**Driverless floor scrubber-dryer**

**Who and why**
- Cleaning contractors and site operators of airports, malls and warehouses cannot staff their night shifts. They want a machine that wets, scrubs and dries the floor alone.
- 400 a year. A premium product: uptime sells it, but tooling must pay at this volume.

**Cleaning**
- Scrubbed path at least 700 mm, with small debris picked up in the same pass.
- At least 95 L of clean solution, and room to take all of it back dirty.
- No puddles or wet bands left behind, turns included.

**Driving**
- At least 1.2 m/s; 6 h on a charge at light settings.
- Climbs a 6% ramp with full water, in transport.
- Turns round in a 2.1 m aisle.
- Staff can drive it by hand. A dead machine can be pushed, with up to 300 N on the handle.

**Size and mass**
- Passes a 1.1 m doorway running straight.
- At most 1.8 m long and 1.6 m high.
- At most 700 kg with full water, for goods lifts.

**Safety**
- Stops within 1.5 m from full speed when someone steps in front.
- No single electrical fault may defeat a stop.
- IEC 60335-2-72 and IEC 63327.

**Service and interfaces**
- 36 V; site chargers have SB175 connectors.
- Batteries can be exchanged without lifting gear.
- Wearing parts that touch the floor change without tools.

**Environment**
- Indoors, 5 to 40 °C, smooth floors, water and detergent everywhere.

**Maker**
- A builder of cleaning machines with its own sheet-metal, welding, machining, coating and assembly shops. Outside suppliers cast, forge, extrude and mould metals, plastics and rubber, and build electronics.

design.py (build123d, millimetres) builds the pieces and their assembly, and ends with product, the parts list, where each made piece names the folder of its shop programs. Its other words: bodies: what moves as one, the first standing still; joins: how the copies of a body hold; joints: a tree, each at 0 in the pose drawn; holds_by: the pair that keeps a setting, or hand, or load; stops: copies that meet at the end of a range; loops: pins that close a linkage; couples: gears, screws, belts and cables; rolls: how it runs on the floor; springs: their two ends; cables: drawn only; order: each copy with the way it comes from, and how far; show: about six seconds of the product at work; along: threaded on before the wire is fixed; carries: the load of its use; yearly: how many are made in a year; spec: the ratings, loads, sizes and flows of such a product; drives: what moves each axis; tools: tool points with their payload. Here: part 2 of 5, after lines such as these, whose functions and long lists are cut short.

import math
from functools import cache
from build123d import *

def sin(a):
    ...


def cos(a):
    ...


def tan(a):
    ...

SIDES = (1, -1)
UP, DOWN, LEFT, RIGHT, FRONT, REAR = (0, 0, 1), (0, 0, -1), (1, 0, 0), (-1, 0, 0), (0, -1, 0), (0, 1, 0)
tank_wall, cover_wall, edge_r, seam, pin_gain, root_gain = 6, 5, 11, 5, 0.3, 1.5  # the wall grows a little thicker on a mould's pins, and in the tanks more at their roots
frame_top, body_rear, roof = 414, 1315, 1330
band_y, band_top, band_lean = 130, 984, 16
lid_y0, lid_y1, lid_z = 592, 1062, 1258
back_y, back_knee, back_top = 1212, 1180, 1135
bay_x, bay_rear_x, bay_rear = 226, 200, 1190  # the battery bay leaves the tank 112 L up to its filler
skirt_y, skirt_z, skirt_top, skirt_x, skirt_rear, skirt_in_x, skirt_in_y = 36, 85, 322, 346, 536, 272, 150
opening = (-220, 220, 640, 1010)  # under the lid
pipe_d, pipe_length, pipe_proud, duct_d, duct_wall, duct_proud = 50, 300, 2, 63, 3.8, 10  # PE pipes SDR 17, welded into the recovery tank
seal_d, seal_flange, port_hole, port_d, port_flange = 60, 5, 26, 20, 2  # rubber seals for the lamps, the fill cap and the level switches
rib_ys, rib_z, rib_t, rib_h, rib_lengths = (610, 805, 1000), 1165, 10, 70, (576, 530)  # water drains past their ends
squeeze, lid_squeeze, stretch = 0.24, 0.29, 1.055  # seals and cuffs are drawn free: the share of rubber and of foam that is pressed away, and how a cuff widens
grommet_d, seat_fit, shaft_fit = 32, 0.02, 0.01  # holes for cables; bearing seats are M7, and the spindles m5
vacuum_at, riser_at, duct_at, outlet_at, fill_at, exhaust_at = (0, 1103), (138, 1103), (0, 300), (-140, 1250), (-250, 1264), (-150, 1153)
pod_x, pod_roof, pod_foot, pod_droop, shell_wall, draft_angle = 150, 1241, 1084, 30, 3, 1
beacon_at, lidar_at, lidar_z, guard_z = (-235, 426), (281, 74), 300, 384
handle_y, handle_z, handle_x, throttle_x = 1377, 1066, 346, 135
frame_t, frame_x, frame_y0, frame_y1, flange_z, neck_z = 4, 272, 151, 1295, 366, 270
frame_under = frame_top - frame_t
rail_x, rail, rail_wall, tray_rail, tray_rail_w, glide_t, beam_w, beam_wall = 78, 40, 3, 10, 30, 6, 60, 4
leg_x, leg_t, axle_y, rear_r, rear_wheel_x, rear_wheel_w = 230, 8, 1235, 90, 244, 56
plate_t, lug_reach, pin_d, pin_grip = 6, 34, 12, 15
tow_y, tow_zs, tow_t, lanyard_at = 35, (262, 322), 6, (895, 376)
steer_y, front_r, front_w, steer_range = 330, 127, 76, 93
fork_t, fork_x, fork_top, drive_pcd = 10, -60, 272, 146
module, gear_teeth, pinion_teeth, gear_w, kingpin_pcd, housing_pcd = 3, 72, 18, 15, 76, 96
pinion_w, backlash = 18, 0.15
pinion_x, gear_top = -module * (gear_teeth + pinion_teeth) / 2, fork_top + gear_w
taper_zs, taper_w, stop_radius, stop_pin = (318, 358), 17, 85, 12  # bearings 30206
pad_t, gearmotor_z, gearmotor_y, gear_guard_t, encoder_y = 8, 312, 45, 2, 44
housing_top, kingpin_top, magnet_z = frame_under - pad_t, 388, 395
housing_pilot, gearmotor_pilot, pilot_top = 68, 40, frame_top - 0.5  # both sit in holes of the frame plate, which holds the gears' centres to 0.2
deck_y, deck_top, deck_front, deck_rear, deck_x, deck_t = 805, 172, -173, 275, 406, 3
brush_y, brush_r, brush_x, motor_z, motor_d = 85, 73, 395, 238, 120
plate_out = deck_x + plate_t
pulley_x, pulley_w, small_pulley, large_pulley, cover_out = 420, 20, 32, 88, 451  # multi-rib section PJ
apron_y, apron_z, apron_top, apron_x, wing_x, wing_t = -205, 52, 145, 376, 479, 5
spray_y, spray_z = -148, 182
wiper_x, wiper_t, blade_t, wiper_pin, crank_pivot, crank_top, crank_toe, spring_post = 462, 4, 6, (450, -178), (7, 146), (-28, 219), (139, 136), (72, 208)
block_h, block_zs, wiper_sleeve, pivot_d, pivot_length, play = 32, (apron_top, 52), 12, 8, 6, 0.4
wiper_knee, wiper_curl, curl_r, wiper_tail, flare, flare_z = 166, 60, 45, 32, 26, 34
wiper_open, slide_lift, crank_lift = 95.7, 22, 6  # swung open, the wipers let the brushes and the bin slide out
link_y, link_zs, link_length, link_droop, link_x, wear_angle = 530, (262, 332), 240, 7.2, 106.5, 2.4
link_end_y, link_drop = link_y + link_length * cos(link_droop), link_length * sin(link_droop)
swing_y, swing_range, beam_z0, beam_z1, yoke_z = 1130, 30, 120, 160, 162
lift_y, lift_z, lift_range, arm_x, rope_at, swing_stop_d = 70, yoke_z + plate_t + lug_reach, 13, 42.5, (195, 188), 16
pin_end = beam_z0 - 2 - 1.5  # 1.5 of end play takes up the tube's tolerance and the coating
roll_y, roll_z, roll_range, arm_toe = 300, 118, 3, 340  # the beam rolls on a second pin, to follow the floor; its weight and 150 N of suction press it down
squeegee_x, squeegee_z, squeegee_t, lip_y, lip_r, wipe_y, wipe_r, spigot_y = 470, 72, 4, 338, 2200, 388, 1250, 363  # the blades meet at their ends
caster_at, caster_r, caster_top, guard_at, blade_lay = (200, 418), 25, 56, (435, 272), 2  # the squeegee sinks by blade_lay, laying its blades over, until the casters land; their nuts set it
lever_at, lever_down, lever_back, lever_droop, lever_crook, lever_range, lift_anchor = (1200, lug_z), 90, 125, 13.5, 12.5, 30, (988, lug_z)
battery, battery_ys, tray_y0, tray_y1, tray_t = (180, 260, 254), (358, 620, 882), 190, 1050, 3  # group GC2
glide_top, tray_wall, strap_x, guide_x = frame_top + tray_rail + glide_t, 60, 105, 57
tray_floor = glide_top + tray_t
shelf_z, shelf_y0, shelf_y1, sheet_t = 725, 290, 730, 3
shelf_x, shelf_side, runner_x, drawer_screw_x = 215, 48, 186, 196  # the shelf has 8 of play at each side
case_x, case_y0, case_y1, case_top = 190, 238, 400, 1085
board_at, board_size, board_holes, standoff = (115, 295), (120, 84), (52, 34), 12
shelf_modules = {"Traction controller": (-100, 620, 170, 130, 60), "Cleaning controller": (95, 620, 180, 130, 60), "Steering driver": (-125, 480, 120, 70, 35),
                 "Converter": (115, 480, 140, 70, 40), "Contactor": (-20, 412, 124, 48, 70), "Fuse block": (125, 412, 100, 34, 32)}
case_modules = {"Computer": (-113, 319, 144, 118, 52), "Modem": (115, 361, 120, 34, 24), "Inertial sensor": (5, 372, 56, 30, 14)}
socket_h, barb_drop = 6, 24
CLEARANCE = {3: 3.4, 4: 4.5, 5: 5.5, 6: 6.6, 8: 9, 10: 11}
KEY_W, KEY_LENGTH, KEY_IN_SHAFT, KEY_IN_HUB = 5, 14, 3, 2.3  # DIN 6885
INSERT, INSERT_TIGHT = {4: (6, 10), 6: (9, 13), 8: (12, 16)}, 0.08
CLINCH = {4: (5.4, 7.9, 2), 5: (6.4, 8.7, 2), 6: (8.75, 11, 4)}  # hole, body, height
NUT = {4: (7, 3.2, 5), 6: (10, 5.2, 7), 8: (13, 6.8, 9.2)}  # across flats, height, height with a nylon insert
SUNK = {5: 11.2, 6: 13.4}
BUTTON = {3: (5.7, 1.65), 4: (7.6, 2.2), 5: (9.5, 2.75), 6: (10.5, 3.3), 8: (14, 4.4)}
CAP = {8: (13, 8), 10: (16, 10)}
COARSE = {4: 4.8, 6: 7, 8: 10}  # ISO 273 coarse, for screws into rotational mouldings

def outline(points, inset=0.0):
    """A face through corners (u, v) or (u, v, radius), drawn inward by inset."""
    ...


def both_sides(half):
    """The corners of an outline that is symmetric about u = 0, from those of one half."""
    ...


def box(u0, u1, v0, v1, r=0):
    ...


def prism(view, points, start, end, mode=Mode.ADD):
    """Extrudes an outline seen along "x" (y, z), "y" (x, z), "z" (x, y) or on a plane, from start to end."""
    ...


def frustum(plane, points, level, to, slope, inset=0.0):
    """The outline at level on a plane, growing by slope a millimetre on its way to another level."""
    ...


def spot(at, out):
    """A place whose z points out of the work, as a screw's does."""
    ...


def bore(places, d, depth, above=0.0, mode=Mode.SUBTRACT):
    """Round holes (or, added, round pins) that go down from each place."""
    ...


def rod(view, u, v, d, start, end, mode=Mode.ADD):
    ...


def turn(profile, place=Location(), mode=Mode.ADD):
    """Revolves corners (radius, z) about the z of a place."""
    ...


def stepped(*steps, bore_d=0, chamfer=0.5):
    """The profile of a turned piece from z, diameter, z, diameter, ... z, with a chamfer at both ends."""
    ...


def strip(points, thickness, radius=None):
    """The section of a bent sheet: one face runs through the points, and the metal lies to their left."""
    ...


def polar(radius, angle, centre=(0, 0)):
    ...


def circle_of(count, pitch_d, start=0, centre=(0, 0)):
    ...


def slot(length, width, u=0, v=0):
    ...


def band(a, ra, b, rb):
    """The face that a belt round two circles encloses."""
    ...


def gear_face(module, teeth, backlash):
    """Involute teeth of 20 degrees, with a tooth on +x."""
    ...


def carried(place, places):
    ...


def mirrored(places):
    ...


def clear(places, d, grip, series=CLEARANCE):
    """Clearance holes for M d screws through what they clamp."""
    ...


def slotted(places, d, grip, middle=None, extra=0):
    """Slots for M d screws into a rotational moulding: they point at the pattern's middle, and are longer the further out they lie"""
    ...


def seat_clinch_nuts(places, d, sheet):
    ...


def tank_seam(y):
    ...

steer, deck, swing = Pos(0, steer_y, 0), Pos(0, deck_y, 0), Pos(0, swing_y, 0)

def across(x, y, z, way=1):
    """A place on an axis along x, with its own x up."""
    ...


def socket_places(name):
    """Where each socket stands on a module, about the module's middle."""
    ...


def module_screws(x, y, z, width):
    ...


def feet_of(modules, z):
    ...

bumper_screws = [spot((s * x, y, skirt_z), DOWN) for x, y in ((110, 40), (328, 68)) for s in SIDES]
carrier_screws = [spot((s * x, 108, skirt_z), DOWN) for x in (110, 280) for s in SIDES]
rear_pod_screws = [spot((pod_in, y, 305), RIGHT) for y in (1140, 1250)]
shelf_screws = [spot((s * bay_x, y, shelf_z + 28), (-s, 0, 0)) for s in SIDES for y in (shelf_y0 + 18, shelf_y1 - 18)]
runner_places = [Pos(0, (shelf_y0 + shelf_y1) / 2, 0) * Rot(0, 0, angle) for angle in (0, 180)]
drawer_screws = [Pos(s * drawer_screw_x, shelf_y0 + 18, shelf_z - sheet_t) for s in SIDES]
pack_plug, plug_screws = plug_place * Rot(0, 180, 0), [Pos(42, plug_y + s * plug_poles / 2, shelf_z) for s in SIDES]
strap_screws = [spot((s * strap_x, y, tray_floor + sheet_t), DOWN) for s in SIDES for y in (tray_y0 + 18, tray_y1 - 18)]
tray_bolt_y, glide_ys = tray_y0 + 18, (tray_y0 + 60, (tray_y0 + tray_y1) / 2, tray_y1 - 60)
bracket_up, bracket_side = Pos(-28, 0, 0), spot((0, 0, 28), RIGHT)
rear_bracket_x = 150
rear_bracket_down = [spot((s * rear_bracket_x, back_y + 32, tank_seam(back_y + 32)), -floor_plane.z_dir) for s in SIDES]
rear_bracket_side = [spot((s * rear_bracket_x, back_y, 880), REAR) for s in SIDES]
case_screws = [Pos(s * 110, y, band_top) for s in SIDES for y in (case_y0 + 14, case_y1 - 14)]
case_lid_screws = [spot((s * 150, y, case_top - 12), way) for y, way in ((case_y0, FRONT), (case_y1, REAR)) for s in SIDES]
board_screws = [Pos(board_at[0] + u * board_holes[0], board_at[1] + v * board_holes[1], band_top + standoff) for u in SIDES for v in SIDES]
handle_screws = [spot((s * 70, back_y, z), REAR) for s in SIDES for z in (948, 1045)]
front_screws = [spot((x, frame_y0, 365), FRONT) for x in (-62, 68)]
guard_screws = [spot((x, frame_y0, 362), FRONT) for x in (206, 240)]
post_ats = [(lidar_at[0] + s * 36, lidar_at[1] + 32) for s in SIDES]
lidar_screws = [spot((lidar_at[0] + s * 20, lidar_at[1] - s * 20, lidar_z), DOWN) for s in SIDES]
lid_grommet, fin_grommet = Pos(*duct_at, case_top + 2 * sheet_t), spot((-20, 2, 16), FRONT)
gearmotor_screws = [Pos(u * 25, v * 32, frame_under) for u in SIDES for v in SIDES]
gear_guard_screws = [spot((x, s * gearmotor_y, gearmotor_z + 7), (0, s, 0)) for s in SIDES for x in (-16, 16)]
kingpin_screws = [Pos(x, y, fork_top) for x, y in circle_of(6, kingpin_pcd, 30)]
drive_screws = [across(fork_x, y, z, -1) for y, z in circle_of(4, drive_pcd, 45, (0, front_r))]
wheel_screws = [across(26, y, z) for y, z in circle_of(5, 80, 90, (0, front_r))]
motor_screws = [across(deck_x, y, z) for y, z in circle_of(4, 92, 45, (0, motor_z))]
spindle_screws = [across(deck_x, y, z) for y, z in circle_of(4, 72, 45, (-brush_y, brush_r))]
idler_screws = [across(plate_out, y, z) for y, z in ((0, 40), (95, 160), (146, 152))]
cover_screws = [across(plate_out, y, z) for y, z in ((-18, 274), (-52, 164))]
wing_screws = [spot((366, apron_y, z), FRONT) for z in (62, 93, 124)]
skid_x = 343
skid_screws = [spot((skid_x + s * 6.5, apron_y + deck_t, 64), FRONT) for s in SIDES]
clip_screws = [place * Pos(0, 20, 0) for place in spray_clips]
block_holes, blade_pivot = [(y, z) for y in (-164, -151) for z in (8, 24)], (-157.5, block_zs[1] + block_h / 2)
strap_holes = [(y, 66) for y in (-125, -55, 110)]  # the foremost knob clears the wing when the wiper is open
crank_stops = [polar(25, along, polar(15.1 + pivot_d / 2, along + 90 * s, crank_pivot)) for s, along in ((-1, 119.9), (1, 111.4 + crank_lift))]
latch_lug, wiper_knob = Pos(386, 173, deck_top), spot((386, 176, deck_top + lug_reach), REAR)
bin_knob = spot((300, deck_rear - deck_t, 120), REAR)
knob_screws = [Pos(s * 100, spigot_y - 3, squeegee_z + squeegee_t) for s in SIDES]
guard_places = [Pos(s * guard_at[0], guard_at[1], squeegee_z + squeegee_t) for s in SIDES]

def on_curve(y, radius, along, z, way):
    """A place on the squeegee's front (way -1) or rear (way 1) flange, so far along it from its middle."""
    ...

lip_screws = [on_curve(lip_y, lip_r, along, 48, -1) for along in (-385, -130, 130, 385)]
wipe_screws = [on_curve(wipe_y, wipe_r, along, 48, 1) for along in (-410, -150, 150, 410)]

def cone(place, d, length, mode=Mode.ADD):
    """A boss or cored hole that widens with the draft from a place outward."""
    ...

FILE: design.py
def make_frame_rail():
    with BuildPart() as part:
        prism("y", box(-rail / 2, rail / 2, -rail, 0, 5), 0, 1110)
        prism("y", outline(box(-rail / 2, rail / 2, -rail, 0, 5), rail_wall), 0, 1110, Mode.SUBTRACT)
    return part.part


def make_tray_rail():
    with BuildPart() as part:
        prism("z", box(-tray_rail_w / 2, tray_rail_w / 2, tray_y0, tray_y1), 0, tray_rail)
        bore([Pos(0, tray_bolt_y, tray_rail)], 8, tray_rail)
        bore([Pos(0, y, tray_rail) for y in glide_ys], 5, tray_rail)
    return part.part


glide_sink = 12.4


def make_glide_strip():  # the battery tray slides on it
    with BuildPart() as part:
        prism("z", box(-tray_rail_w / 2, tray_rail_w / 2, tray_y0, tray_y1), 0, glide_t)
        clear([Pos(0, tray_bolt_y, 0)], 8, glide_t)
        with Locations([(0, y, glide_t) for y in glide_ys]):
            CounterSinkHole(CLEARANCE[5] / 2, glide_sink / 2, glide_t + 1, counter_sink_angle=90)
    return part.part


def make_tray_stop():  # hooks over the rear wall of the battery tray
    y, top = tray_y1 + tray_t, glide_top + tray_wall + plate_t
    with BuildPart() as part:
        prism("x", strip([(y - 30, top), (y, top), (y, frame_top)], plate_t), -55, 55)
    return part.part


def make_wheel_leg():
    with BuildPart() as part:
        prism("x", [(1020, frame_under), (1092, 250, 40), (1092, 112, 20), (1180, 52, 20), (1285, 52, 20), (1285, frame_under)], 0, leg_t)
        prism("x", slot(25.4, 125.4, axle_y, rear_r - 50.2), 0, leg_t, Mode.SUBTRACT)
        prism("x", [(1130, 200, 12), (1245, 170, 12), (1245, 265, 12), (1130, 265, 12)], 0, leg_t, Mode.SUBTRACT)
        clear([Pos(-leg_x, 0, 0) * p for p in rear_pod_screws], 8, leg_t, COARSE)
    return part.part


def make_cross_beam(half=leg_x):
    with BuildPart() as part:
        section = box(-beam_w / 2, beam_w / 2, beam_z0, beam_z1, 6)
        prism("x", section, -half, half)
        prism("x", outline(section, beam_wall), -half, half, Mode.SUBTRACT)
        rod("z", 0, 0, 24, beam_z0, beam_z1, Mode.SUBTRACT)
    return part.part


def make_swing_stop():
    with BuildPart() as part:
        rod("z", 0, 0, swing_stop_d, 0, 12)
    return part.part


def make_link_hanger():
    with BuildPart() as part:
        prism("x", [(link_y - 22, frame_under), (link_y - 22, link_zs[0] - 22, 20), (link_y + 22, link_zs[0] - 22, 20), (link_y + 70, frame_under)], 0, plate_t)
        for z in link_zs:
            rod("x", link_y, z, pin_d + 0.3, 0, plate_t, Mode.SUBTRACT)
    return part.part


def make_lug(hole=pin_d + 0.3):
    with BuildPart() as part:
        prism("y", [(-22, 0), (22, 0), (16, lug_reach + 16, 14), (-16, lug_reach + 16, 14)], -plate_t / 2, plate_t / 2)
        rod("y", 0, lug_reach, hole, -plate_t, plate_t, Mode.SUBTRACT)
    return part.part


def make_wiper_lug():
    return make_lug(6)


def make_steering_stop():
    with BuildPart() as part:
        prism("x", [(0, 0), (0, -70, 3), (20, -70, 5), (55, 0)], -pad_t / 2, pad_t / 2)
    return part.part


def make_tow_plate():
    with BuildPart() as part:
        prism("z", [(-64, frame_y0), (0, tow_y - 26, 11), (64, frame_y0)], 0, tow_t)
        rod("z", 0, tow_y, CLEARANCE[8], 0, tow_t, Mode.SUBTRACT)
    return part.part


def make_tow_gusset():  # leads the pull from the front flange into a rail
    y, top = frame_y0 + frame_t, frame_under - rail
    with BuildPart() as part:
        prism("x", [(y, tow_zs[0] - 6), (y + 10, tow_zs[0] - 6, 3), (y + 60, top), (y, top)], -frame_t / 2, frame_t / 2)
    return part.part


def make_tow_roller():
    with BuildPart() as part:
        turn(stepped(0, 20, tow_zs[1] - tow_zs[0] - tow_t - 0.4, bore_d=8.5))
    return part.part


def make_front_shelf():
    with BuildPart() as part:
        prism("x", strip([(86, 336), (frame_y0, 336), (frame_y0, 400)], sheet_t), -108, 140)
        clear(front_screws, 6, sheet_t)
    return part.part


def make_lidar_guard():
    with BuildPart() as part:
        prism("x", strip([(frame_y0, 345), (frame_y0, guard_z + frame_t), (30, guard_z + frame_t)], frame_t), 192, 330)
        prism("z", [(192, 160), (192, 100), (232, 36, 10), (304, 36, 14), (330, 100, 10), (330, 124, 8), (256, 132), (256, 160)], 300, 400, Mode.INTERSECT)
        clear(guard_screws, 6, frame_t)
        clear([Pos(*at, guard_z) for at in post_ats], 6, frame_t)
    return part.part


def make_lidar_post():
    with BuildPart() as part:
        turn(stepped(0, 12, guard_z - lidar_z))
        bore([Pos(0, 0, guard_z - lidar_z), spot((0, 0, 0), DOWN)], 6, 16)
    return part.part


def make_lidar_plate():
    x, y = lidar_at
    with BuildPart() as part:
        prism("z", [(x - 22, y - 34, 4), (x + 22, y - 34, 4), (x + 46, y + 8, 4), (x + 46, y + 42, 4), (x - 46, y + 42, 4), (x - 46, y + 8, 4)], lidar_z - plate_t, lidar_z)
        clear([spot((*at, lidar_z), DOWN) for at in post_ats], 6, plate_t)
        clear(lidar_screws, 4, plate_t)
    return part.part


def make_bumper_carrier():  # its edge lies 32 behind the soft nose
    with BuildPart() as part:
        prism("z", both_sides([(325, 32, 20), (353, 100, 10), (330, 135, 10)]), skirt_z - sheet_t, skirt_z)
        slotted(bumper_screws, 6, sheet_t)
        slotted(carrier_screws, 6, sheet_t)
    return part.part


axle_end = rear_wheel_x + 51


def make_rear_axle():
    with BuildPart() as part:
        turn(stepped(-axle_end, 25, -leg_x, 30, leg_x, 25, axle_end))
        bore([Pos(0, 0, axle_end), spot((0, 0, -axle_end), DOWN)], 8, 20)
    return part.part


def sleeve(bore_d, d, length):
    with BuildPart() as part:
        turn(stepped(0, d, length, bore_d=bore_d))
    return part.part


def make_axle_collar():
    return sleeve(25.2, 33, 8)


def make_axle_sleeve():
    return sleeve(25.2, 33, 20)


def make_end_washer():
    with BuildPart() as part:
        rod("z", 0, 0, 33, 0, plate_t)
        rod("z", 0, 0, CLEARANCE[8], 0, plate_t, Mode.SUBTRACT)
    return part.part


# ---- Steering
def make_fork():
    with BuildPart() as part:
        prism("y", strip([(60, fork_top), (fork_x - fork_t, fork_top), (fork_x - fork_t, front_r - 90)], fork_t, 2 * fork_t), -90, 90)
        prism("x", [(-90, 300), (-90, front_r - 90, 90), (90, front_r - 90, 90), (90, 300)], -100, 100, Mode.INTERSECT)
        prism("z", [(-100, -90), (-30, -90), (60, -45, 20), (60, 45, 20), (-30, 90), (-100, 90)], 0, 300, Mode.INTERSECT)
        rod("x", 0, front_r, 112, -100, -50, Mode.SUBTRACT)
        clear(drive_screws, 8, fork_t)
        bore([Pos(0, 0, fork_top)], 30, fork_t)
        bore(kingpin_screws, 10, fork_t)
    return part.part


def make_steering_gear(toothed=True):
    with BuildPart() as part:
        prism("z", gear_face(module, gear_teeth, backlash) if toothed else Face(Wire.make_circle(module * (gear_teeth / 2 + 1))), 0, gear_w)
        rod("z", 0, 0, 30, 0, gear_w, Mode.SUBTRACT)
        clear([Pos(0, 0, -fork_top) * p for p in kingpin_screws], 10, gear_w)
        rod("z", 0, -stop_radius, stop_pin, 0, gear_w, Mode.SUBTRACT)
    return part.part


def make_gear_guard():
    """It encloses the pinion, and keeps fingers out of the mesh."""
    t, floor, top = gear_guard_t, fork_top - 12, gearmotor_z + 14
    with BuildPart() as part:
        prism("x", strip([(-gearmotor_y - t, top), (-gearmotor_y - t, floor), (gearmotor_y + t, floor), (gearmotor_y + t, top)], t), -32, 27)
        prism("y", strip([(-38, gearmotor_z), (-38, floor), (0, floor)], t), 5 - gearmotor_y, gearmotor_y - 5)
        prism("y", [(16, floor - 1), (16, floor + 8), (27, floor + 16), (30, floor + 16), (30, floor - 1)], -60, 60, Mode.SUBTRACT)
        prism("z", strip([(0, gearmotor_y), (34, gearmotor_y), (34, 2 - gearmotor_y)], t), gear_top + 5, gearmotor_z - 2)
        clear(gear_guard_screws, 5, t)
    return part.part


def keyed_bore(d, start, end):
    """A bore with a keyway for a key DIN 6885 5 x 5, toward +x."""
    rod("z", 0, 0, d, start, end, Mode.SUBTRACT)
    prism("z", box(0, d / 2 + KEY_IN_HUB, -KEY_W / 2, KEY_W / 2), start, end, Mode.SUBTRACT)


def key_seat(d, z):
    prism("x", slot(KEY_W, KEY_LENGTH, 0, z), d / 2 - KEY_IN_SHAFT, d, Mode.SUBTRACT)


def make_pinion(toothed=True):
    with BuildPart() as part:
        prism("z", gear_face(module, pinion_teeth, backlash) if toothed else Face(Wire.make_circle(module * (pinion_teeth / 2 + 1))), 0, pinion_w)
        keyed_bore(16, 0, pinion_w)
    return part.part


def make_kingpin():
    with BuildPart() as part:
        turn(stepped(fork_top - 9, 29.96, gear_top, 100, gear_top + 10, 38, taper_zs[0], 30, kingpin_top))
        clear([Pos(0, 0, gear_w) * p for p in kingpin_screws], 10, 10)
        bore([Pos(0, 0, kingpin_top)], 6.1, 3)
    return part.part


def make_magnet_holder():
    """It keeps the encoder's magnet 7 off the steel of the kingpin, which would short its field."""
    with BuildPart() as part:
        turn(stepped(kingpin_top - 2.5, 6.05, kingpin_top, 14, magnet_z + 3))
        bore([Pos(0, 0, magnet_z + 3)], 6.1, 3)
    return part.part


def make_kingpin_sleeve():
    return sleeve(30.2, 37, taper_zs[1] - taper_zs[0] - taper_w)


def make_kingpin_housing():
    low, high, seat = taper_zs[0] + taper_w, taper_zs[1], (62 - seat_fit) / 2
    with BuildPart() as part:
        turn(stepped(316, 78, housing_top - 18, 114, housing_top, housing_pilot, pilot_top))
        turn([(0, 316), (31.5, 316), (seat, 316.5), (seat, low), (27, low), (27, high), (seat, high), (seat, pilot_top - 0.5), (31.5, pilot_top), (0, pilot_top)], mode=Mode.SUBTRACT)
        bore([Pos(x, y, housing_top) for x, y in circle_of(4, housing_pcd, 45)], 8, 18)
    return part.part

# ---- Deck
def make_deck_housing():
    with BuildPart() as part:
        prism("x", strip([(deck_rear - 64, 20), (deck_rear, 20), (deck_rear, deck_top), (deck_front, deck_top), (deck_front, 40)], deck_t), -deck_x, deck_x)
        for x in (-350, -250, -150, -50, 50, 150, 250, 350):
            prism("z", slot(30, 8, x, spray_y), deck_top - deck_t, deck_top, Mode.SUBTRACT)
        seat_clinch_nuts(clip_screws, 5, deck_t)
        clear([bin_knob], 6, deck_t)
    return part.part


def make_deck_pad():  # spreads the actuator's force
    with BuildPart() as part:
        prism("z", box(-100, 100, -68, 100, 10), 0, plate_t)
        prism("z", box(-plate_t / 2, plate_t / 2, -22.3, 22.3), 0, plate_t, Mode.SUBTRACT)
    return part.part


def make_end_plate():
    with BuildPart() as part:
        prism("x", [(deck_front, 22, 8), (178, 22, 4), (178, deck_top, 4), (100, deck_top, 10), (68, 303, 8), (-68, 303, 8), (-124, deck_top, 10), (deck_front, deck_top, 4)], deck_x, plate_out)
        prism("x", slot(152, 252, brush_y, brush_r - 50), deck_x, plate_out, Mode.SUBTRACT)
        rod("x", 0, motor_z, 40.3, deck_x, plate_out, Mode.SUBTRACT)
        rod("x", -brush_y, brush_r, 34, deck_x, plate_out, Mode.SUBTRACT)
        clear(motor_screws + spindle_screws, 6, plate_t)
        bore(idler_screws, 6, plate_t)
        bore(cover_screws, 5, plate_t)
    return part.part


def make_motor_hood():
    with BuildPart() as part:
        prism("x", strip([(66, 266), (66, 303), (-66, 303), (-66, 266)], deck_t, 6), 364, deck_x)
    return part.part


def make_motor_gusset():
    with BuildPart() as part:
        prism("y", [(304, deck_top), (deck_x, deck_top), (deck_x, 266), (deck_x - 8, 266)], -66, deck_t - 66)
    return part.part


def make_apron_skid():
    y = apron_y + deck_t
    with BuildPart() as part:
        prism("x", strip([(apron_y - 13, apron_z - 2 * deck_t), (y + deck_t, apron_z - 2 * deck_t), (y + deck_t, apron_z + 22)], deck_t), -13, 13)
        bore(carried(Pos(-skid_x, 0, 0), skid_screws), 4, deck_t)
    return part.part


def make_apron():
    with BuildPart() as part:
        prism("x", strip([(deck_front, apron_top), (apron_y, apron_top), (apron_y, apron_z)], deck_t), -apron_x, apron_x)
        seat_clinch_nuts(wing_screws + mirrored(wing_screws), 5, deck_t)
        clear(skid_screws + mirrored(skid_screws), 4, deck_t)
    return part.part


def make_left_wing():
    with BuildPart() as part:
        prism("x", strip([(-165, apron_top), (apron_y - wing_t, apron_top), (apron_y - wing_t, apron_z)], wing_t), 422, wing_x - 19)
        prism("y", box(356, wing_x, apron_z, apron_top - 2 * wing_t - 1, 3), apron_y - wing_t, apron_y)
        clear(wing_screws, 5, wing_t)
        clear([Pos(*wiper_pin, apron_top - wing_t)], 8, wing_t)
    return part.part


def make_right_wing():
    return mirror(make_left_wing(), Plane.YZ)


def make_deck_lug():
    y = link_end_y - deck_y
    with BuildPart() as part:
        prism("x", [(y - 40, deck_top), (y + 70, deck_top), (y + 20, link_zs[1] - link_drop + 20, 18), (y - 20, link_zs[1] - link_drop + 20, 18)], 0, plate_t)
        for z in link_zs:
            rod("x", y, z - link_drop, pin_d + 0.3, 0, plate_t, Mode.SUBTRACT)
    return part.part


def make_link():
    with BuildPart() as part:
        prism("x", slot(link_length + 34, 34, link_length / 2), 0, plate_t)
        for y in (0, link_length):
            rod("x", y, 0, 16, 0, plate_t, Mode.SUBTRACT)
    return part.part


def make_link_tube():
    with BuildPart() as part:
        turn(stepped(-link_x, 22, link_x, bore_d=17, chamfer=0))
    return part.part


def make_pivot_pin():
    with BuildPart() as part:
        turn(stepped(-pin_grip - 4, pin_d - 0.05, -pin_grip - 1.25, 10, -pin_grip, pin_d - 0.05, 0, 18, 3))
    return part.part


seat_6203, lip_seal_w, housing_end, idler_face, idler_end = (40 - seat_fit) / 2, 7, -49.5, -8.5, -53  # lip seals DIN 3760 keep the water from the bearings


def make_spindle_housing():
    with BuildPart() as part:
        turn(stepped(housing_end, 54, -10, 88, 0))
        turn([(0, housing_end), (20.5, housing_end), (seat_6203, housing_end + 0.5), (seat_6203, -30), (17, -30), (17, -12), (seat_6203, -12), (seat_6203, -0.5), (20.5, 0), (0, 0)], mode=Mode.SUBTRACT)
        bore([Pos(x, y, 0) for x, y in circle_of(4, 72, 45)], 6, 10)
    return part.part


spindle_end = pulley_x + pulley_w - 0.5 - deck_x


def make_spindle():
    with BuildPart() as part:
        turn(stepped(-76, 21.95, -42, 17 + shaft_fit, spindle_end))
        rod("x", 0, -61, 8, -15, 15, Mode.SUBTRACT)
        key_seat(17, pulley_x + pulley_w / 2 - deck_x)
        bore([Pos(0, 0, spindle_end)], 6, 16)
    return part.part


def make_spindle_sleeve():
    return sleeve(17.2, 23, 18)


hub_d, groove_d, groove_w, ring_zs = 61.6, 56.4, 4.6, (-70.5, -37)  # the brush slides over an O-ring 56 x 3.5 on each hub


def ring_groove(z):
    return z - groove_w / 2, groove_d, z + groove_w / 2


def make_drive_hub():
    with BuildPart() as part:
        turn(stepped(-78, hub_d, *ring_groove(ring_zs[0]), hub_d, housing_end - 2.5, bore_d=22, chamfer=2))
        rod("x", 0, -61, 8, -35, 35, Mode.SUBTRACT)
    return part.part


def ribbed(d):
    """The rim of a pulley for a belt of six ribs, section PJ."""
    return [p for k in range(6) for z in [pulley_w / 2 + 2.34 * (k - 2.5)] for p in ((d / 2, z - 0.93), (d / 2 - 2, z - 0.2), (d / 2 - 2, z + 0.2), (d / 2, z + 0.93))]


def pulley_profile(d, boss):
    r = d / 2
    return [(0, -boss), *([(12, -boss), (12, 0)] if boss else []), (r - 0.5, 0), (r, 0.5), *ribbed(d), (r, pulley_w - 0.5), (r - 0.5, pulley_w), (0, pulley_w)]


def make_brush_pulley():
    with BuildPart() as part:
        turn(pulley_profile(large_pulley, pulley_x - deck_x))
        keyed_bore(17, -20, pulley_w)
    return part.part


def make_motor_pulley():
    with BuildPart() as part:
        turn(pulley_profile(small_pulley, 0))
        keyed_bore(14, 0, pulley_w)
    return part.part


cover_step, cover_rim = 4, (4, 3)  # the raised panel's height; the rim's width and height
cover_panel = [(-131, 72, 32), (-66, 32, 32), (58, 228, 40), (24, 285, 16), (-29, 285, 10), (-29, 262, 8), (-38, 244, 10)]


def drive_cover_form(inset=0):
    def plan(less):
        return Plane.YZ.offset(plate_out) * band((0, motor_z - 4), 66.5 - less, (-brush_y, brush_r + 4), 55.5 - less)

    with BuildPart(mode=Mode.PRIVATE) as form:
        extrude(plan(inset), amount=cover_out - cover_step - plate_out - inset, dir=LEFT, taper=draft_angle)
        fillet(form.faces().sort_by(Axis.X)[-1].edges(), 6 - inset)
        add(frustum(Plane.YZ, cover_panel, cover_out - inset, cover_out - cover_step - inset, 1, 0.4 * inset))
        if not inset:
            extrude(plan(-cover_rim[0]), amount=cover_rim[1], dir=LEFT, taper=draft_angle)
    return form.part


def make_drive_cover():
    with BuildPart() as part:
        add(drive_cover_form())
        add(drive_cover_form(shell_wall), mode=Mode.SUBTRACT)
        for place in cover_screws:
            cone(place, 12, cover_out - plate_out - 2)
            cone(place * Pos(0, 0, cover_out - plate_out) * Rot(180, 0, 0), CLEARANCE[5], cover_out - plate_out, Mode.SUBTRACT)
    return part.part


def make_idler_plate():
    with BuildPart() as part:
        prism("x", [(-12, 24, 6), (162, 24, 6), (162, 170, 6), (76, 170, 10), (-12, 56, 10)], plate_out, plate_out + frame_t)
        clear(idler_screws, 6, frame_t)
        clear([across(plate_out, brush_y, brush_r)], 8, frame_t)
    return part.part


def make_idler_pin():
    with BuildPart() as part:
        turn(stepped(-27.5, 17, -16, 24, 0, bore_d=8.5))
    return part.part


def make_idler_hub():
    with BuildPart() as part:
        turn(stepped(idler_end, hub_d, *ring_groove(ring_zs[1]), hub_d, -17, 76, idler_face, bore_d=34, chamfer=2))
        turn([(0, idler_face), (20.5, idler_face), (seat_6203, idler_face - 0.5), (seat_6203, -28), (0, -28)], mode=Mode.SUBTRACT)
    return part.part


def make_spray_tube():
    with BuildPart() as part:
        rod("x", 0, 0, 16, -380, 380)
        rod("x", 0, 0, 13, -380, 380, Mode.SUBTRACT)
        bore([spot((x, 0, -8), DOWN) for x in range(-350, 351, 100)], 2.5, 3, 1)
    return part.part


def make_debris_bin():
    rear, floor, t = deck_rear - deck_t, 20 + deck_t, 1.5
    with BuildPart() as part:
        prism("x", strip([(182, floor + 28), (182, floor), (rear, floor), (rear, floor + 125)], t, 2), -392, 392)
        prism("y", strip([(-397, floor + 70), (-397, floor), (397, floor), (397, floor + 70)], t, 2), 187, rear - 5)
        seat_clinch_nuts([bin_knob], 6, t)
    return part.part


# ---- Side wipers: the arm swings out on a pin; the blade's front slides on that pin, and a sprung crank presses its rear down
block_w = wiper_x - wiper_pin[0] + 12


def make_wiper_block():
    with BuildPart() as part:
        prism("z", box(-12, wiper_x - wiper_pin[0], -12, 34, 3), 0, block_h)
        rod("z", 0, 0, wiper_sleeve + 0.3, 0, block_h, Mode.SUBTRACT)
        bore([across(wiper_x - wiper_pin[0], y - wiper_pin[1], z) for y, z in block_holes], 4, block_w)
        bore([across(wiper_x - wiper_pin[0], blade_pivot[0] - wiper_pin[1], block_h / 2)], pivot_d + 0.3, block_w)
    return part.part


def make_hinge_sleeve():
    return tube(wiper_sleeve, 1.5, block_h + play)


def make_slide_sleeve():
    return tube(wiper_sleeve, 1.5, block_h + slide_lift)


def make_blade_sleeve():
    return tube(pivot_d, 0.8, block_w + play)


def make_left_wiper_arm():
    with BuildPart() as part:
        prism("z", strip([(wiper_x + wiper_t, -177), (wiper_x + wiper_t, 180), (372, 180)], wiper_t, 20), 120, 230)
        prism("x", [(-177, apron_top + 1, 3), (-140, apron_top + 1), (-10, 130, 30), (34, 130, 20), (112, 191, 30), (200, 191), (200, 222), (55, 222, 30), (-20, 174, 30), (-177, apron_top + 31, 3)], 300, 500, Mode.INTERSECT)
        clear([across(wiper_x, y, apron_top + z) for y, z in block_holes], 4, wiper_t)
        clear([wiper_knob, *(across(wiper_x, *at) for at in (crank_pivot, *crank_stops, spring_post))], 6, wiper_t)
    return part.part


def make_wiper_crank():
    with BuildPart() as part:
        prism("x", band(crank_pivot, 15, crank_top, 9), 0, wiper_t)
        prism("x", band(crank_pivot, 15, crank_toe, 11), 0, wiper_t)
        clear([across(0, *at) for at in (crank_top, crank_toe)], 6, wiper_t)
        bore([across(wiper_t, *crank_pivot)], pivot_d + 0.3, wiper_t)
    return part.part


def wiper_plan(inside, thickness):
    """A layer of the wiper, seen from above: straight, then curling in at the rear."""
    radius, x = curl_r + inside - wiper_x, inside + thickness
    tangent = (radius + thickness) * tan(wiper_curl / 2)
    return strip([(x, -176), (x, wiper_knee + tangent, radius), polar(tangent + wiper_tail, 90 + wiper_curl, (x, wiper_knee + tangent))], thickness)


def make_left_wiper_carrier():
    with BuildPart() as part:
        prism("z", wiper_plan(wiper_x, wiper_t), 42, 108)
        prism("x", [(100, 100), (162, 100), (160, 150, 12), (119, 150, 12)], wiper_x, wiper_x + wiper_t)
        prism("x", slot(27, pivot_d + play, *crank_toe), wiper_x, wiper_x + wiper_t, Mode.SUBTRACT)
        clear([across(wiper_x, *blade_pivot)], 6, wiper_t)
        bore([across(wiper_x + wiper_t, *at) for at in strap_holes], 4, wiper_t)
    return part.part


def make_left_wiper_blade():
    """Its tail reaches out behind the lip's end, takes the water over, and lets it go 55 inside the squeegee's end."""
    x, slit = wiper_x + wiper_t, flare_z + 6
    tail = Plane((*polar(curl_r + wiper_t, wiper_curl, (wiper_x - curl_r, wiper_knee)), 0), x_dir=(*polar(1, wiper_curl - 90), 0), z_dir=(*polar(-1, wiper_curl), 0))
    with BuildPart() as part:
        prism("z", wiper_plan(x, blade_t), slit, 112)
        prism("y", strip([(x, 60), (x, flare_z, 12), (x + flare_z * tan(flare), 0)], blade_t), -170, wiper_knee - 4)
        prism(tail, [(-wiper_tail, 0), (51, 0), (31, slit - 4), (0, slit - 4), (0, slit), (-wiper_tail, slit)], -blade_t, 0)
        clear([across(x, *at) for at in strap_holes], 6, blade_t)
        bore([across(x + blade_t, *blade_pivot)], 12, blade_t)
    return part.part


def make_left_wiper_strap():
    x = wiper_x + wiper_t + blade_t
    with BuildPart() as part:
        prism("z", wiper_plan(x, 2), 42, 96)
        clear([across(x, *at) for at in strap_holes], 4, 2)
        for y, z in strap_holes[1:]:
            prism("x", slot(16, 5, y - 6, z + 18), x, x + 2, Mode.SUBTRACT)
    return part.part


def make_right_wiper_arm():
    return mirror(make_left_wiper_arm(), Plane.YZ)


def make_right_wiper_carrier():
    return mirror(make_left_wiper_carrier(), Plane.YZ)


def make_right_wiper_blade():
    return mirror(make_left_wiper_blade(), Plane.YZ)


def make_right_wiper_strap():
    return mirror(make_left_wiper_strap(), Plane.YZ)


# ---- Squeegee
def make_yoke():
    with BuildPart() as part:
        prism("z", [(-40, -26, 24), (40, -26, 24), (40, lift_y + 26, 3), (-40, lift_y + 26, 3)], yoke_z, yoke_z + plate_t)
        rod("z", 0, 0, 16.2, yoke_z, yoke_z + plate_t, Mode.SUBTRACT)
    return part.part


def make_swing_pin():
    with BuildPart() as part:
        turn(stepped(pin_end, 19.94, yoke_z, 16, yoke_z + plate_t + 6))
        bore([spot((0, 0, pin_end), DOWN)], 8, 20)
    return part.part


foot_top = squeegee_z + squeegee_t + plate_t
roll = swing * Location(Plane((0, roll_y - yoke_z, roll_z), x_dir=LEFT, z_dir=REAR))  # the swing pivot's pieces, laid on their side


def make_squeegee_arm():  # its toe stops the foot's roll
    toe = foot_top + round((arm_x + plate_t) * sin(roll_range), 1)
    with BuildPart() as part:
        prism("x", [(lift_y - 17, lift_z + 18, 16), (228, 206, 40), (arm_toe, 140, 20), (arm_toe, toe, 3), (250, toe, 10), (205, 164, 40), (lift_y - 17, lift_z - 16, 16)], 0, plate_t)
        rod("x", lift_y, lift_z, 16, 0, plate_t, Mode.SUBTRACT)
    return part.part


def make_roll_tube():
    return make_cross_beam(arm_x)


def make_rope_bar():
    with BuildPart() as part:
        turn(stepped(-arm_x, 16, arm_x, chamfer=0))
    return part.part


def make_squeegee_foot():  # its slots open to the rear, so that a snagged squeegee breaks away
    with BuildPart() as part:
        prism("x", strip([(roll_y, roll_z + 24), (roll_y, foot_top - plate_t), (roll_y + 30, foot_top - plate_t)], plate_t), -38, 38)
        prism("z", box(-122, 122, roll_y + 2 * plate_t + 1, 400, 12), foot_top - plate_t, foot_top)
        rod("y", 0, roll_z, 16.2, roll_y, roll_y + plate_t, Mode.SUBTRACT)
        for place, width in ((Pos(0, spigot_y), 52), *((p, CLEARANCE[6]) for p in knob_screws)):
            prism("z", slot(width, width + 60, place.position.X, place.position.Y + 30), squeegee_z, foot_top, Mode.SUBTRACT)
    return part.part


rope_eye, lever_elbow = polar(lever_back, -lever_crook), (16, -55)


def make_lift_lever():
    with BuildPart() as part:
        for end, r in (((0, 0), 20), ((0, -lever_down), 15)):  # the elbow clears the actuator's fork
            prism("x", band(end, r, lever_elbow, 14), -plate_t / 2, plate_t / 2)
        prism("x", band((0, 0), 20, rope_eye, 12), -plate_t / 2, plate_t / 2)
        for at, d in (((0, 0), 16), ((0, -lever_down), pin_d + 0.3), (rope_eye, 8)):
            rod("x", *at, d, -plate_t, plate_t, Mode.SUBTRACT)
    return part.part


def curved(y, radius, out, thickness, z0, z1):
    """A strip on the curve that has this radius where it crosses the middle at y; it lies from out to out + thickness behind it."""
    half, r = math.degrees(math.asin(squeegee_x / radius)), radius + out
    section = Plane.YZ * outline(box(r, r + thickness, z0, z1))
    add(Solid.revolve(section, 2 * half, Axis.Z).moved(Pos(0, y - radius, 0) * Rot(0, 0, -half)))


def make_squeegee_top():
    with BuildPart() as part:
        rod("z", 0, wipe_y - wipe_r, 2 * wipe_r + 8, squeegee_z, squeegee_z + squeegee_t)
        rod("z", 0, lip_y - lip_r, 2 * lip_r - 8, squeegee_z, squeegee_z + squeegee_t, Mode.SUBTRACT)
        prism("z", box(-squeegee_x, squeegee_x, 200, 500), 0, 100, Mode.INTERSECT)
        for s in SIDES:
            prism("z", slot(44, 90, s * caster_at[0], caster_at[1] - 23), squeegee_z, squeegee_z + squeegee_t)
            prism("z", slot(30, 50, s * guard_at[0], guard_at[1] + 10), squeegee_z, squeegee_z + squeegee_t)
        rod("z", 0, spigot_y, 34, 0, 100, Mode.SUBTRACT)
        clear([Pos(s * caster_at[0], caster_at[1], squeegee_z) for s in SIDES], 8, squeegee_t)
        seat_clinch_nuts(knob_screws, 6, squeegee_t)
        bore(guard_places, CLEARANCE[8], squeegee_t)
    return part.part


def make_front_flange():
    with BuildPart() as part:
        curved(lip_y, lip_r, 0, squeegee_t, 22, squeegee_z)
        seat_clinch_nuts(lip_screws, 6, squeegee_t)
    return part.part


def make_rear_flange():
    with BuildPart() as part:
        curved(wipe_y, wipe_r, -squeegee_t, squeegee_t, 22, squeegee_z)
        seat_clinch_nuts(wipe_screws, 6, squeegee_t)
    return part.part


def make_front_blade():
    with BuildPart() as part:
        curved(lip_y, lip_r, -5, 5, 0, squeegee_z - 1)
        clear(lip_screws, 6, 5)
        for along in range(-400, 401, 100):
            prism(Plane(on_curve(lip_y, lip_r, along, 0, -1).position, z_dir=UP).rotated((0, 0, -math.degrees(along / lip_r))), box(-4, 4, -8, 3), 0, 12, Mode.SUBTRACT)
    return part.part


def make_rear_blade():
    with BuildPart() as part:
        curved(wipe_y, wipe_r, 0, 5, 0, squeegee_z - 1)
        clear(wipe_screws, 6, 5)
    return part.part


def make_front_strap():
    with BuildPart() as part:
        curved(lip_y, lip_r, -7, 2, 30, 66)
        clear(lip_screws, 6, 7)
    return part.part


def make_rear_strap():
    with BuildPart() as part:
        curved(wipe_y, wipe_r, 5, 2, 30, 66)
        clear(wipe_screws, 6, 7)
    return part.part


def tube(d, wall, length):
    with BuildPart() as part:
        turn(stepped(0, d, length, bore_d=d - 2 * wall, chamfer=0))
    return part.part


spigot_top = 140


def make_hose_spigot():  # for a hose of 38 bore
    return tube(38, 2, spigot_top - squeegee_z - squeegee_t)


# ---- Inside the body
def make_rib(length):
    with BuildPart() as part:
        prism("x", box(-rib_t / 2, rib_t / 2, 0, rib_h), -length / 2, length / 2)
    return part.part


def make_floor_rib():
    return make_rib(rib_lengths[0])


def make_wall_rib():
    return make_rib(rib_lengths[1])


def make_standpipe():
    return tube(pipe_d, 3, pipe_length)


duct_foot = tank_seam(duct_at[1]) - duct_proud


def make_cable_duct():
    """Welded all round into the tank's floor and deck, it keeps the harness dry and ties the two walls together."""
    return tube(duct_d, duct_wall, round(band_top + duct_proud - duct_foot))


def make_battery_tray():
    """With its plug pulled and two bolts out, the whole pack slides through the open door onto a cart."""
    z, top = glide_top, glide_top + tray_wall
    with BuildPart() as part:
        prism("x", strip([(tray_y0 - tray_t, top), (tray_y0 - tray_t, z), (tray_y1 + tray_t, z), (tray_y1 + tray_t, top)], tray_t), -182, 182)
        prism("y", strip([(-190, top), (-190, z), (190, z), (190, top)], tray_t), tray_y0 + 5, tray_y1 - 5)
        prism("y", slot(110, 26, 0, z + 34), tray_y0 - tray_t, tray_y0, Mode.SUBTRACT)
        clear(strap_screws + [Pos(s * rail_x, tray_bolt_y, z) for s in SIDES], 8, tray_t + sheet_t)
    return part.part


def make_tray_guide():
    with BuildPart() as part:
        prism("y", box(-4, 4, glide_top - 10, glide_top), tray_y0 + 70, tray_y1 - 10)
    return part.part


def make_battery_strap():
    top, y0, y1 = tray_floor + battery[2], battery_ys[0] - battery[1] / 2 - 3, battery_ys[2] + battery[1] / 2 + 3
    with BuildPart() as part:
        prism("x", strip([(tray_y0 + 5, tray_floor), (y0, tray_floor), (y0, top), (y1, top), (y1, tray_floor), (tray_y1 - 5, tray_floor)], sheet_t), -15, 15)
        clear([Pos(0, p.position.Y, tray_floor) for p in strap_screws[:2]], 8, sheet_t)
    return part.part


def make_drive_shelf():
    z = shelf_z - sheet_t
    with BuildPart() as part:
        prism("y", strip([(-shelf_x, z + shelf_side), (-shelf_x, z), (shelf_x, z), (shelf_x, z + shelf_side)], sheet_t), shelf_y0, shelf_y1)
        for place in drawer_screws:
            prism("z", slot(12, CLEARANCE[6], place.position.X, place.position.Y), z, shelf_z, Mode.SUBTRACT)
        seat_clinch_nuts(feet_of(shelf_modules, shelf_z), 4, sheet_t)
        seat_clinch_nuts(plug_screws, 6, sheet_t)
    return part.part


def make_shelf_runner():
    """A channel on the bay's wall. One piece serves both sides; its clinch nut goes into the front hole."""
    z, half = shelf_z - 2 * sheet_t, (shelf_y1 - shelf_y0) / 2
    top = z + shelf_side + 2 * sheet_t + 1
    with BuildPart() as part:
        prism("y", strip([(runner_x, z), (bay_x, z), (bay_x, top), (shelf_x - 9, top)], sheet_t), -half, half)
        slotted(carried(runner_places[0].inverse(), shelf_screws[:2]), 6, sheet_t)
        seat_clinch_nuts([place.inverse() * screw for place, screw in zip(runner_places, drawer_screws)], 6, sheet_t)
    return part.part


def make_case():
    with BuildPart() as part:
        prism("x", strip([(case_y0, case_top), (case_y0, band_top), (case_y1, band_top), (case_y1, case_top)], sheet_t), 7 - case_x, case_x - 7)
        prism("y", strip([(-case_x - 1, case_top), (-case_x - 1, band_top), (case_x + 1, band_top), (case_x + 1, case_top)], sheet_t), case_y0 + 8, case_y1 - 8)
        slotted(case_screws, 6, sheet_t)
        rod("z", *duct_at, 78, band_top, band_top + sheet_t, Mode.SUBTRACT)
        bore(feet_of(case_modules, band_top + sheet_t), 4, sheet_t)
        seat_clinch_nuts(case_lid_screws, 4, sheet_t)
        bore(board_screws, 4.2, standoff)
    return part.part


def make_case_lid():
    with BuildPart() as part:
        prism("x", strip([(case_y0, case_top - 24), (case_y0, case_top + 3), (case_y1, case_top + 3), (case_y1, case_top - 24)], sheet_t), -case_x - 1, case_x + 1)
        clear(case_lid_screws, 4, sheet_t)
        bore([lid_grommet], grommet_d, sheet_t)
    return part.part


def make_safety_board():
    with BuildPart() as part:
        prism("z", box(-board_size[0] / 2, board_size[0] / 2, -board_size[1] / 2, board_size[1] / 2), 0, 1.6)
        bore([Pos(u * board_holes[0], v * board_holes[1], 1.6) for u in SIDES for v in SIDES], 3.2, 1.6)
    return part.part


def make_front_bracket():
    with BuildPart() as part:
        prism("y", strip([(-44, 0), (0, 0), (0, 44)], frame_t), -20, 20)
        clear([bracket_up, bracket_side], 8, frame_t)
    return part.part


def make_rear_bracket():
    with BuildPart() as part:
        prism("x", strip([(back_y, 897), (back_y, tank_seam(back_y)), (back_y + 48, tank_seam(back_y + 48))], frame_t), -20, 20)
        clear([Pos(-rear_bracket_x, 0, 0) * p for p in (rear_bracket_down[0], rear_bracket_side[0])], 8, frame_t)
    return part.part


basket_y0, basket_y1, basket_floor, basket_lip = 850, 990, 1100, lid_z - 8


def make_basket():
    t, x = 1.5, opening[1] - 14
    with BuildPart() as part:
        prism("y", strip([(-x - 12, basket_lip), (-x, basket_lip), (-x, basket_floor), (x, basket_floor), (x, basket_lip), (x + 12, basket_lip)], t, 2), basket_y0 + 5, basket_y1 - 5)
        prism("x", strip([(basket_y0, basket_floor + 110), (basket_y0, basket_floor), (basket_y1, basket_floor), (basket_y1, basket_floor + 32)], t, 2), 5 - x, x - 5)
        with Locations((0, (basket_y0 + basket_y1) / 2, basket_floor + t)), GridLocations(30, 24, 12, 5):
            Hole(3.2, t)
    return part.part


def make_handle_bracket():
    with BuildPart() as part:
        prism("z", strip([(-122, handle_y + 24), (-122, back_y), (122, back_y), (122, handle_y + 24)], plate_t, 8), 925, 1100)
        prism("x", [(1200, 925), (1240, 925), (handle_y + 24, handle_z - 22, 20), (handle_y + 24, handle_z + 24, 20), (1345, handle_z + 20), (1250, 1062), (1200, 1062)], -130, 130, Mode.INTERSECT)
        rod("x", handle_y, handle_z, 25.4, -130, 130, Mode.SUBTRACT)
        slotted(handle_screws, 8, plate_t)
    return part.part


def make_handlebar():
    return tube(25, 2, 2 * handle_x - 6)


# ---- Standard parts
def hexagon(across_flats):
    return circle_of(6, across_flats / cos(30))


def shank(d, length):
    turn([(0, -length), (d / 2 - 0.4, -length), (d / 2, 0.4 - length), (d / 2, 0), (0, 0)])


@cache
def make_screw(standard, d, length):
    with BuildPart() as part:
        if standard == "TAPPING":
            turn([(0, -length), (0.4, -length), (d / 2, 0.8 * d - length), (d / 2, 0), (4, 0), (4, 2), (2.6, 3.4), (0, 3.4)])
            for angle in (0, 90):
                prism(Plane.XY.rotated((0, 0, angle)), box(-2, 2, -0.4, 0.4), 1.6, 4, Mode.SUBTRACT)
            return part.part
        shank(d, length)
        head, high = {"ISO7380": BUTTON, "ISO4762": CAP, "ISO4017": {8: (13, 5.3)}, "ISO10642": {k: (v, 0) for k, v in SUNK.items()}}[standard][d]
        if standard == "ISO7380":
            turn([(0, 0), (head / 2, 0), (head / 2, 0.2 * high), (0.42 * head, 0.58 * high), (0.22 * head + 0.1, high), (0, high)])
        elif standard == "ISO4762":
            turn([(0, 0), (head / 2, 0), (head / 2, 0.9 * high), (0.45 * head, high), (0, high)])
        elif standard == "ISO4017":
            prism("z", hexagon(head), 0, high)
        else:
            turn([(0, (d - head) / 2), (d / 2, (d - head) / 2), (head / 2, 0), (0, 0)])
        if standard != "ISO4017":
            prism("z", hexagon(0.6 * d), high - 0.35 * d, high, Mode.SUBTRACT)
    return part.part


def make_ring(bore_d, d, height):
    with BuildPart() as part:
        turn(stepped(0, d, height, bore_d=bore_d, chamfer=0))
    return part.part


def make_shaft_end_washer():
    with BuildPart() as part:
        turn([(3.3, 0), (11, 0), (11, 3.5), (10.5, 4), (6.7, 4), (3.3, 0.6)])
    return part.part


def make_nut(d, locking=False):
    flats, high, higher = NUT[d]
    with BuildPart() as part:
        prism("z", hexagon(flats), 0, high)
        if locking:
            turn([(0, high), (0.47 * flats, high), (0.4 * flats, higher), (0, higher)])
        rod("z", 0, 0, d, 0, higher, Mode.SUBTRACT)
    return part.part


def make_stud():
    with BuildPart() as part:
        turn([(0, 0), (2, 0), (2, 11.5), (1.55, 12), (0, 12)])
    return part.part


def make_o_ring():
    with BuildPart() as part:
        Torus((56 + 3.5) / 2, 3.5 / 2)
    return part.part


def make_lip_seal(shaft):
    """It is drawn free, with its lip inside the shaft."""
    with BuildPart() as part:
        turn([(shaft / 2 + 1, 0), (20, 0), (20, lip_seal_w), (18, lip_seal_w), (18, 2), (shaft / 2 + 2.5, 2), (shaft / 2 + 2.5, 6), (shaft / 2 + 0.5, 6), (shaft / 2 - 0.3, 5)])
    return part.part


def make_insert(d):
    outside, length = INSERT[d]
    with BuildPart() as part:
        turn([(0, -length), (outside / 2 - 0.6, -length), (outside / 2, 0.6 - length), (outside / 2, 0), (d / 2, 0), (d / 2, 1.5 - length), (0, 1.5 - length)])
    return part.part


def make_clinch_nut(d):
    hole, body, high = CLINCH[d]
    with BuildPart() as part:
        turn(stepped(-0.9, hole, 0, body, high, bore_d=d, chamfer=0))
    return part.part


def make_clip():
    with BuildPart() as part:
        turn(stepped(0, 20, 1.2, bore_d=10, chamfer=0))
        prism("z", box(0, 12, -4.25, 4.25), 0, 1.2, Mode.SUBTRACT)
    return part.part


def make_grooved_pin(d, length):
    with BuildPart() as part:
        turn(stepped(0, d + 0.06, length, chamfer=0.8))  # over its ridges
    return part.part


def make_key():
    with BuildPart() as part:
        prism("x", slot(KEY_W, KEY_LENGTH), -KEY_IN_SHAFT, KEY_W - KEY_IN_SHAFT)
    return part.part


def make_bush(bore_d, d, length):
    with BuildPart() as part:
        turn(stepped(0, d + 6, 2, d + 0.04, length, bore_d=bore_d + 0.04, chamfer=0.3))
    return part.part

def make_knob(d, length):
    with BuildPart() as part:
        shank(d, length)
        rod("z", 0, 0, 2.2 * d, 0, 1.2 * d)
        prism("z", [(*polar((2.6 if k % 2 else 1.55) * d, 30 * k), 0.4 * d) for k in range(12)], 1.2 * d, 2.4 * d)
    return part.part


def make_shaft_nut():
    with BuildPart() as part:
        turn([(15, 0), (19, 0), (22.5, 2), (22.5, 7), (15, 7)])
        for x, y in circle_of(4, 45):
            rod("z", x, y, 5, 0, 7, Mode.SUBTRACT)
    return part.part


# ---- Bought units
def snap_barb(d, wall):
    """The cone that snaps in behind a wall."""
    turn([(0, -wall - 0.1), (d / 2 + 0.4, -wall - 0.1), (d / 2 - 0.6, -wall - 5), (0, -wall - 5)])


def make_grommet(hole, sheet):
    return lathed(-sheet - 1.5, min(1.1 * hole, hole + 3), -sheet, hole, 0, hole + 3, 1.5, bore_d=hole - 4, chamfer=0.3)


def make_seal(hole, pipe, flange):
    """A rubber bush that seals between a drilled tank wall and a pipe."""
    more = (hole - pipe) / 2 * squeeze / (1 - squeeze)
    return lathed(-tank_wall - 3, hole + more, 0, 2 * hole - pipe + 4, flange, bore_d=pipe - more)


def spigot(d, flange=port_flange):
    """The steps of a fitting inside its seal, with the ring that catches behind it."""
    return -tank_wall - 7, d + 1.5, -tank_wall - 3.5, d, flange


def lathed(*steps, bore_d=0, chamfer=0.5, holes=(), hole=(0, 0)):
    """The outside of a round bought unit, with its screw holes (diameter, depth)."""
    with BuildPart() as part:
        turn(stepped(*steps, bore_d=bore_d, chamfer=chamfer))
        if holes:
            bore(holes, *hole)
    return part.part


drive_axis = across(0, 0, front_r)
on_drive = carried(drive_axis.inverse(), drive_screws)
on_hub = carried(drive_axis.inverse(), wheel_screws)


def make_traction_gearbox():
    return lathed(fork_x, 166, fork_x + 14, 140, 14, chamfer=1, holes=on_drive, hole=(8, 14))


release_at, release_range, brake_end = (36, -20), 60, -158  # the lever lies on the brake's end, and passes through the fork with it


def make_traction_brake():
    with BuildPart() as part:
        turn(stepped(brake_end, 96, -135, chamfer=2), across(0, 0, 0))
        turn(stepped(brake_end - 9, 10, brake_end - 6.2, 6, brake_end, chamfer=0), across(0, *release_at))
    return part.part


def make_brake_lever():
    """Its cam holds the spring brake open, so that a dead machine can be pushed or towed."""
    with BuildPart() as part:
        prism("x", band(release_at, 8, (release_at[0], release_at[1] + 50), 5), brake_end - 6.1, brake_end - 0.1)
        rod("x", *release_at, 6.1, brake_end - 7, brake_end, Mode.SUBTRACT)
    return part.part


def make_traction_hub():
    return lathed(14.4, 104, 26, 50, 37, holes=on_hub, hole=(8, 11.6))


def make_front_rim():
    with BuildPart() as part:
        turn([(25, 26), (92, 26), (98, 18), (98, -front_w / 2), (107, -front_w / 2), (107, front_w / 2), (96, front_w / 2), (94, 36), (25, 36)])
        clear(on_hub, 8, 10)
    return part.part


def make_tyre(inside, radius, width):
    with BuildPart() as part:
        turn([(inside, -width / 2), (radius, -width / 2, 8), (radius, width / 2, 8), (inside, width / 2)])
    return part.part


def make_rear_wheel():
    with BuildPart() as part:
        seat = (52 - seat_fit) / 2
        turn([(seat, 0), (76, 0), (76, rear_wheel_w), (seat, rear_wheel_w), (seat, 37), (22, 37), (22, 17), (seat, 17)])
    return part.part


def make_steering_gearmotor():
    with BuildPart() as part:
        prism("z", box(-34, 34, -gearmotor_y, gearmotor_y, 8), gearmotor_z, frame_under)
        rod("z", 0, 0, gearmotor_pilot, frame_under, pilot_top)
        rod("y", -28, 362, 70, 30, 185)
        rod("y", -28, 362, 44, 185, 200)
        rod("y", -28, 362, 20, 188, 200, Mode.SUBTRACT)
        prism("y", [(x - 28, z + 362) for x, z in hexagon(8)], 188, 200)  # the motor shaft's rear end, for the hand crank
        rod("z", 0, 0, 22.4, gearmotor_z, 345, Mode.SUBTRACT)
        bore(gearmotor_screws, 6, 14)
        bore(gear_guard_screws, 5, 11)
    return part.part


def keyed_shaft(end, d, shoulder, inside, key_z):
    with BuildPart() as part:
        turn(stepped(inside, d + 6, shoulder, d, end))
        key_seat(d, key_z)
        bore([Pos(0, 0, end)], 6, 15)
    return part.part


motor_holes = [Pos(x, y, 0) for x, y in circle_of(4, 92, 45)]


def make_brush_motor():
    with BuildPart() as part:
        turn(stepped(-150, motor_d, 0, 40, 3, chamfer=1))
        rod("z", 0, 0, 20.4, -31, 3, Mode.SUBTRACT)
        bore(motor_holes, 6, 14)
    return part.part


def make_belt():
    with BuildPart() as part:
        prism("x", band((0, motor_z), small_pulley / 2 + 2, (-brush_y, brush_r), large_pulley / 2 + 2), pulley_x + 3, pulley_x + 17)
        prism("x", band((0, motor_z), small_pulley / 2, (-brush_y, brush_r), large_pulley / 2), pulley_x, pulley_x + 20, Mode.SUBTRACT)
    return part.part


def make_brush_core():
    with BuildPart() as part:
        turn(stepped(-brush_x, 80, brush_x, bore_d=62))
        prism("z", box(-36, 36, -4.1, 4.1), deck_x - 65, brush_x, Mode.SUBTRACT)
    return part.part


def make_bristles():
    rows = [polar(r, 30 * k + a) for k in range(12) for r, a in ((44, -9), (brush_r, -8), (brush_r, 8), (44, 9))]
    section = outline(rows).cut(Face(Wire.make_circle(40))).face()
    with BuildPart() as part:
        add(Solid.extrude_linear_with_rotation(section.moved(Pos(0, 0, 4 - brush_x)), (0, 0, 0), (0, 0, 2 * brush_x - 8), 120))
    return part.part


def clevis(way):
    prism("x", [(-13, -way * 13, 13), (13, -way * 13, 13), (13, way * 30), (-13, way * 30)], -7.2, 7.2)
    prism("x", box(-20, 20, -way * 20, way * 26), -3.3, 3.3, Mode.SUBTRACT)
    rod("x", 0, 0, pin_d + 0.1, -10, 10, Mode.SUBTRACT)


def make_actuator():
    with BuildPart() as part:
        clevis(1)
        prism("z", box(-22, 22, -22, 62, 20), 28, 62)
        rod("z", 0, 0, 36, 62, 150)
        rod("z", 0, 40, 40, 62, 132)
        rod("z", 0, 0, 20.3, 54, 150, Mode.SUBTRACT)
    return part.part


def make_actuator_rod():
    with BuildPart() as part:
        clevis(-1)
        turn(stepped(-150, 20, -56, 32, -28))
    return part.part


def make_caster_fork():
    with BuildPart() as part:
        prism("x", [(-16, caster_top), (-10, caster_r - 9, 8), (10, caster_r - 9, 8), (16, caster_top)], -15, 15)
        prism("x", box(-20, 20, 0, caster_top - 3), -12, 12, Mode.SUBTRACT)
        rod("x", 0, caster_r, 8, -15, 15)
        rod("z", 0, 0, 8, caster_top, caster_top + 35)
    return part.part


def make_spray_clip():
    with BuildPart() as part:
        prism("x", [(-11, 0), (28, 0), (28, 4), (11, 4), (11, 21, 10), (-11, 21, 10)], -7, 7)
        rod("x", 0, spray_z - deck_top, 16, -7, 7, Mode.SUBTRACT)
        clear([Pos(0, 20, 0)], 5, 4)
    return part.part


def make_wiper_spring(side):
    length = math.dist(crank_top, spring_post)
    with BuildPart() as part:
        for u, z in ((0, 0), (length, -side * 3.6)):
            turn(stepped(z, pivot_d + 4.4, z + side * 2, bore_d=pivot_d + 0.1, chamfer=0), Pos(u, 0, 0))
        prism("y", [(5, 0), (20, 0), (20, side * 4), (5, side * 2)], -1, 1)
        prism("y", [(length - 5, -side * 3.6), (length - 20, 0), (length - 20, side * 4), (length - 5, -side * 1.6)], -1, 1)
        coils = [(r, 18 + 2 * k + dz) for k in range(32) for r, dz in ((7.3, 0), (8, 1))]
        turn([(5.5, 18), *coils, (7.3, 82), (5.5, 82)], across(0, 0, side * 8))
    return part.part


def make_module(name):
    width, depth, height = {**shelf_modules, **case_modules}[name][2:]
    with BuildPart() as part:
        prism("z", box(-width / 2, width / 2, -depth / 2, depth / 2, 4), 0, 3)
        prism("z", box(12 - width / 2, width / 2 - 12, -depth / 2, depth / 2, 3), 3, height)
        for x in range(-40, 41, 10) if width > 130 else ():
            prism("z", box(x - 2.5, x + 2.5, 18 - depth / 2, depth / 2 - 18), height - 8, height, Mode.SUBTRACT)
        for k, (u, v) in enumerate(socket_places(name).values()):
            keyed = outline([(-6, -6), (6, -6), (6, 4 - k // 4), (4 - k // 4, 6), (-6, 6)])
            prism("z", keyed.moved(Pos(u, v) * Rot(0, 0, 90 * k)), height, height + socket_h)
        clear(module_screws(0, 0, 0, width), 4, 3)
    return part.part


def make_hung_unit(width, d, length):
    """The pump or the valve: a foot, a head with two hose barbs, and a round drive below it."""
    with BuildPart() as part:
        prism("z", box(-width / 2, width / 2, -14, 14, 4), -10, 0)
        prism("z", box(-d / 2, d / 2, -d / 2, d / 2, 4), -42, -4)
        rod("z", 0, 0, d - 4, -length, -42)
        rod("y", 0, -barb_drop, 9, -d / 2 - 14, d / 2 + 14)
        bore(module_screws(0, 0, 0, width), CLEARANCE[6], 10)
    return part.part
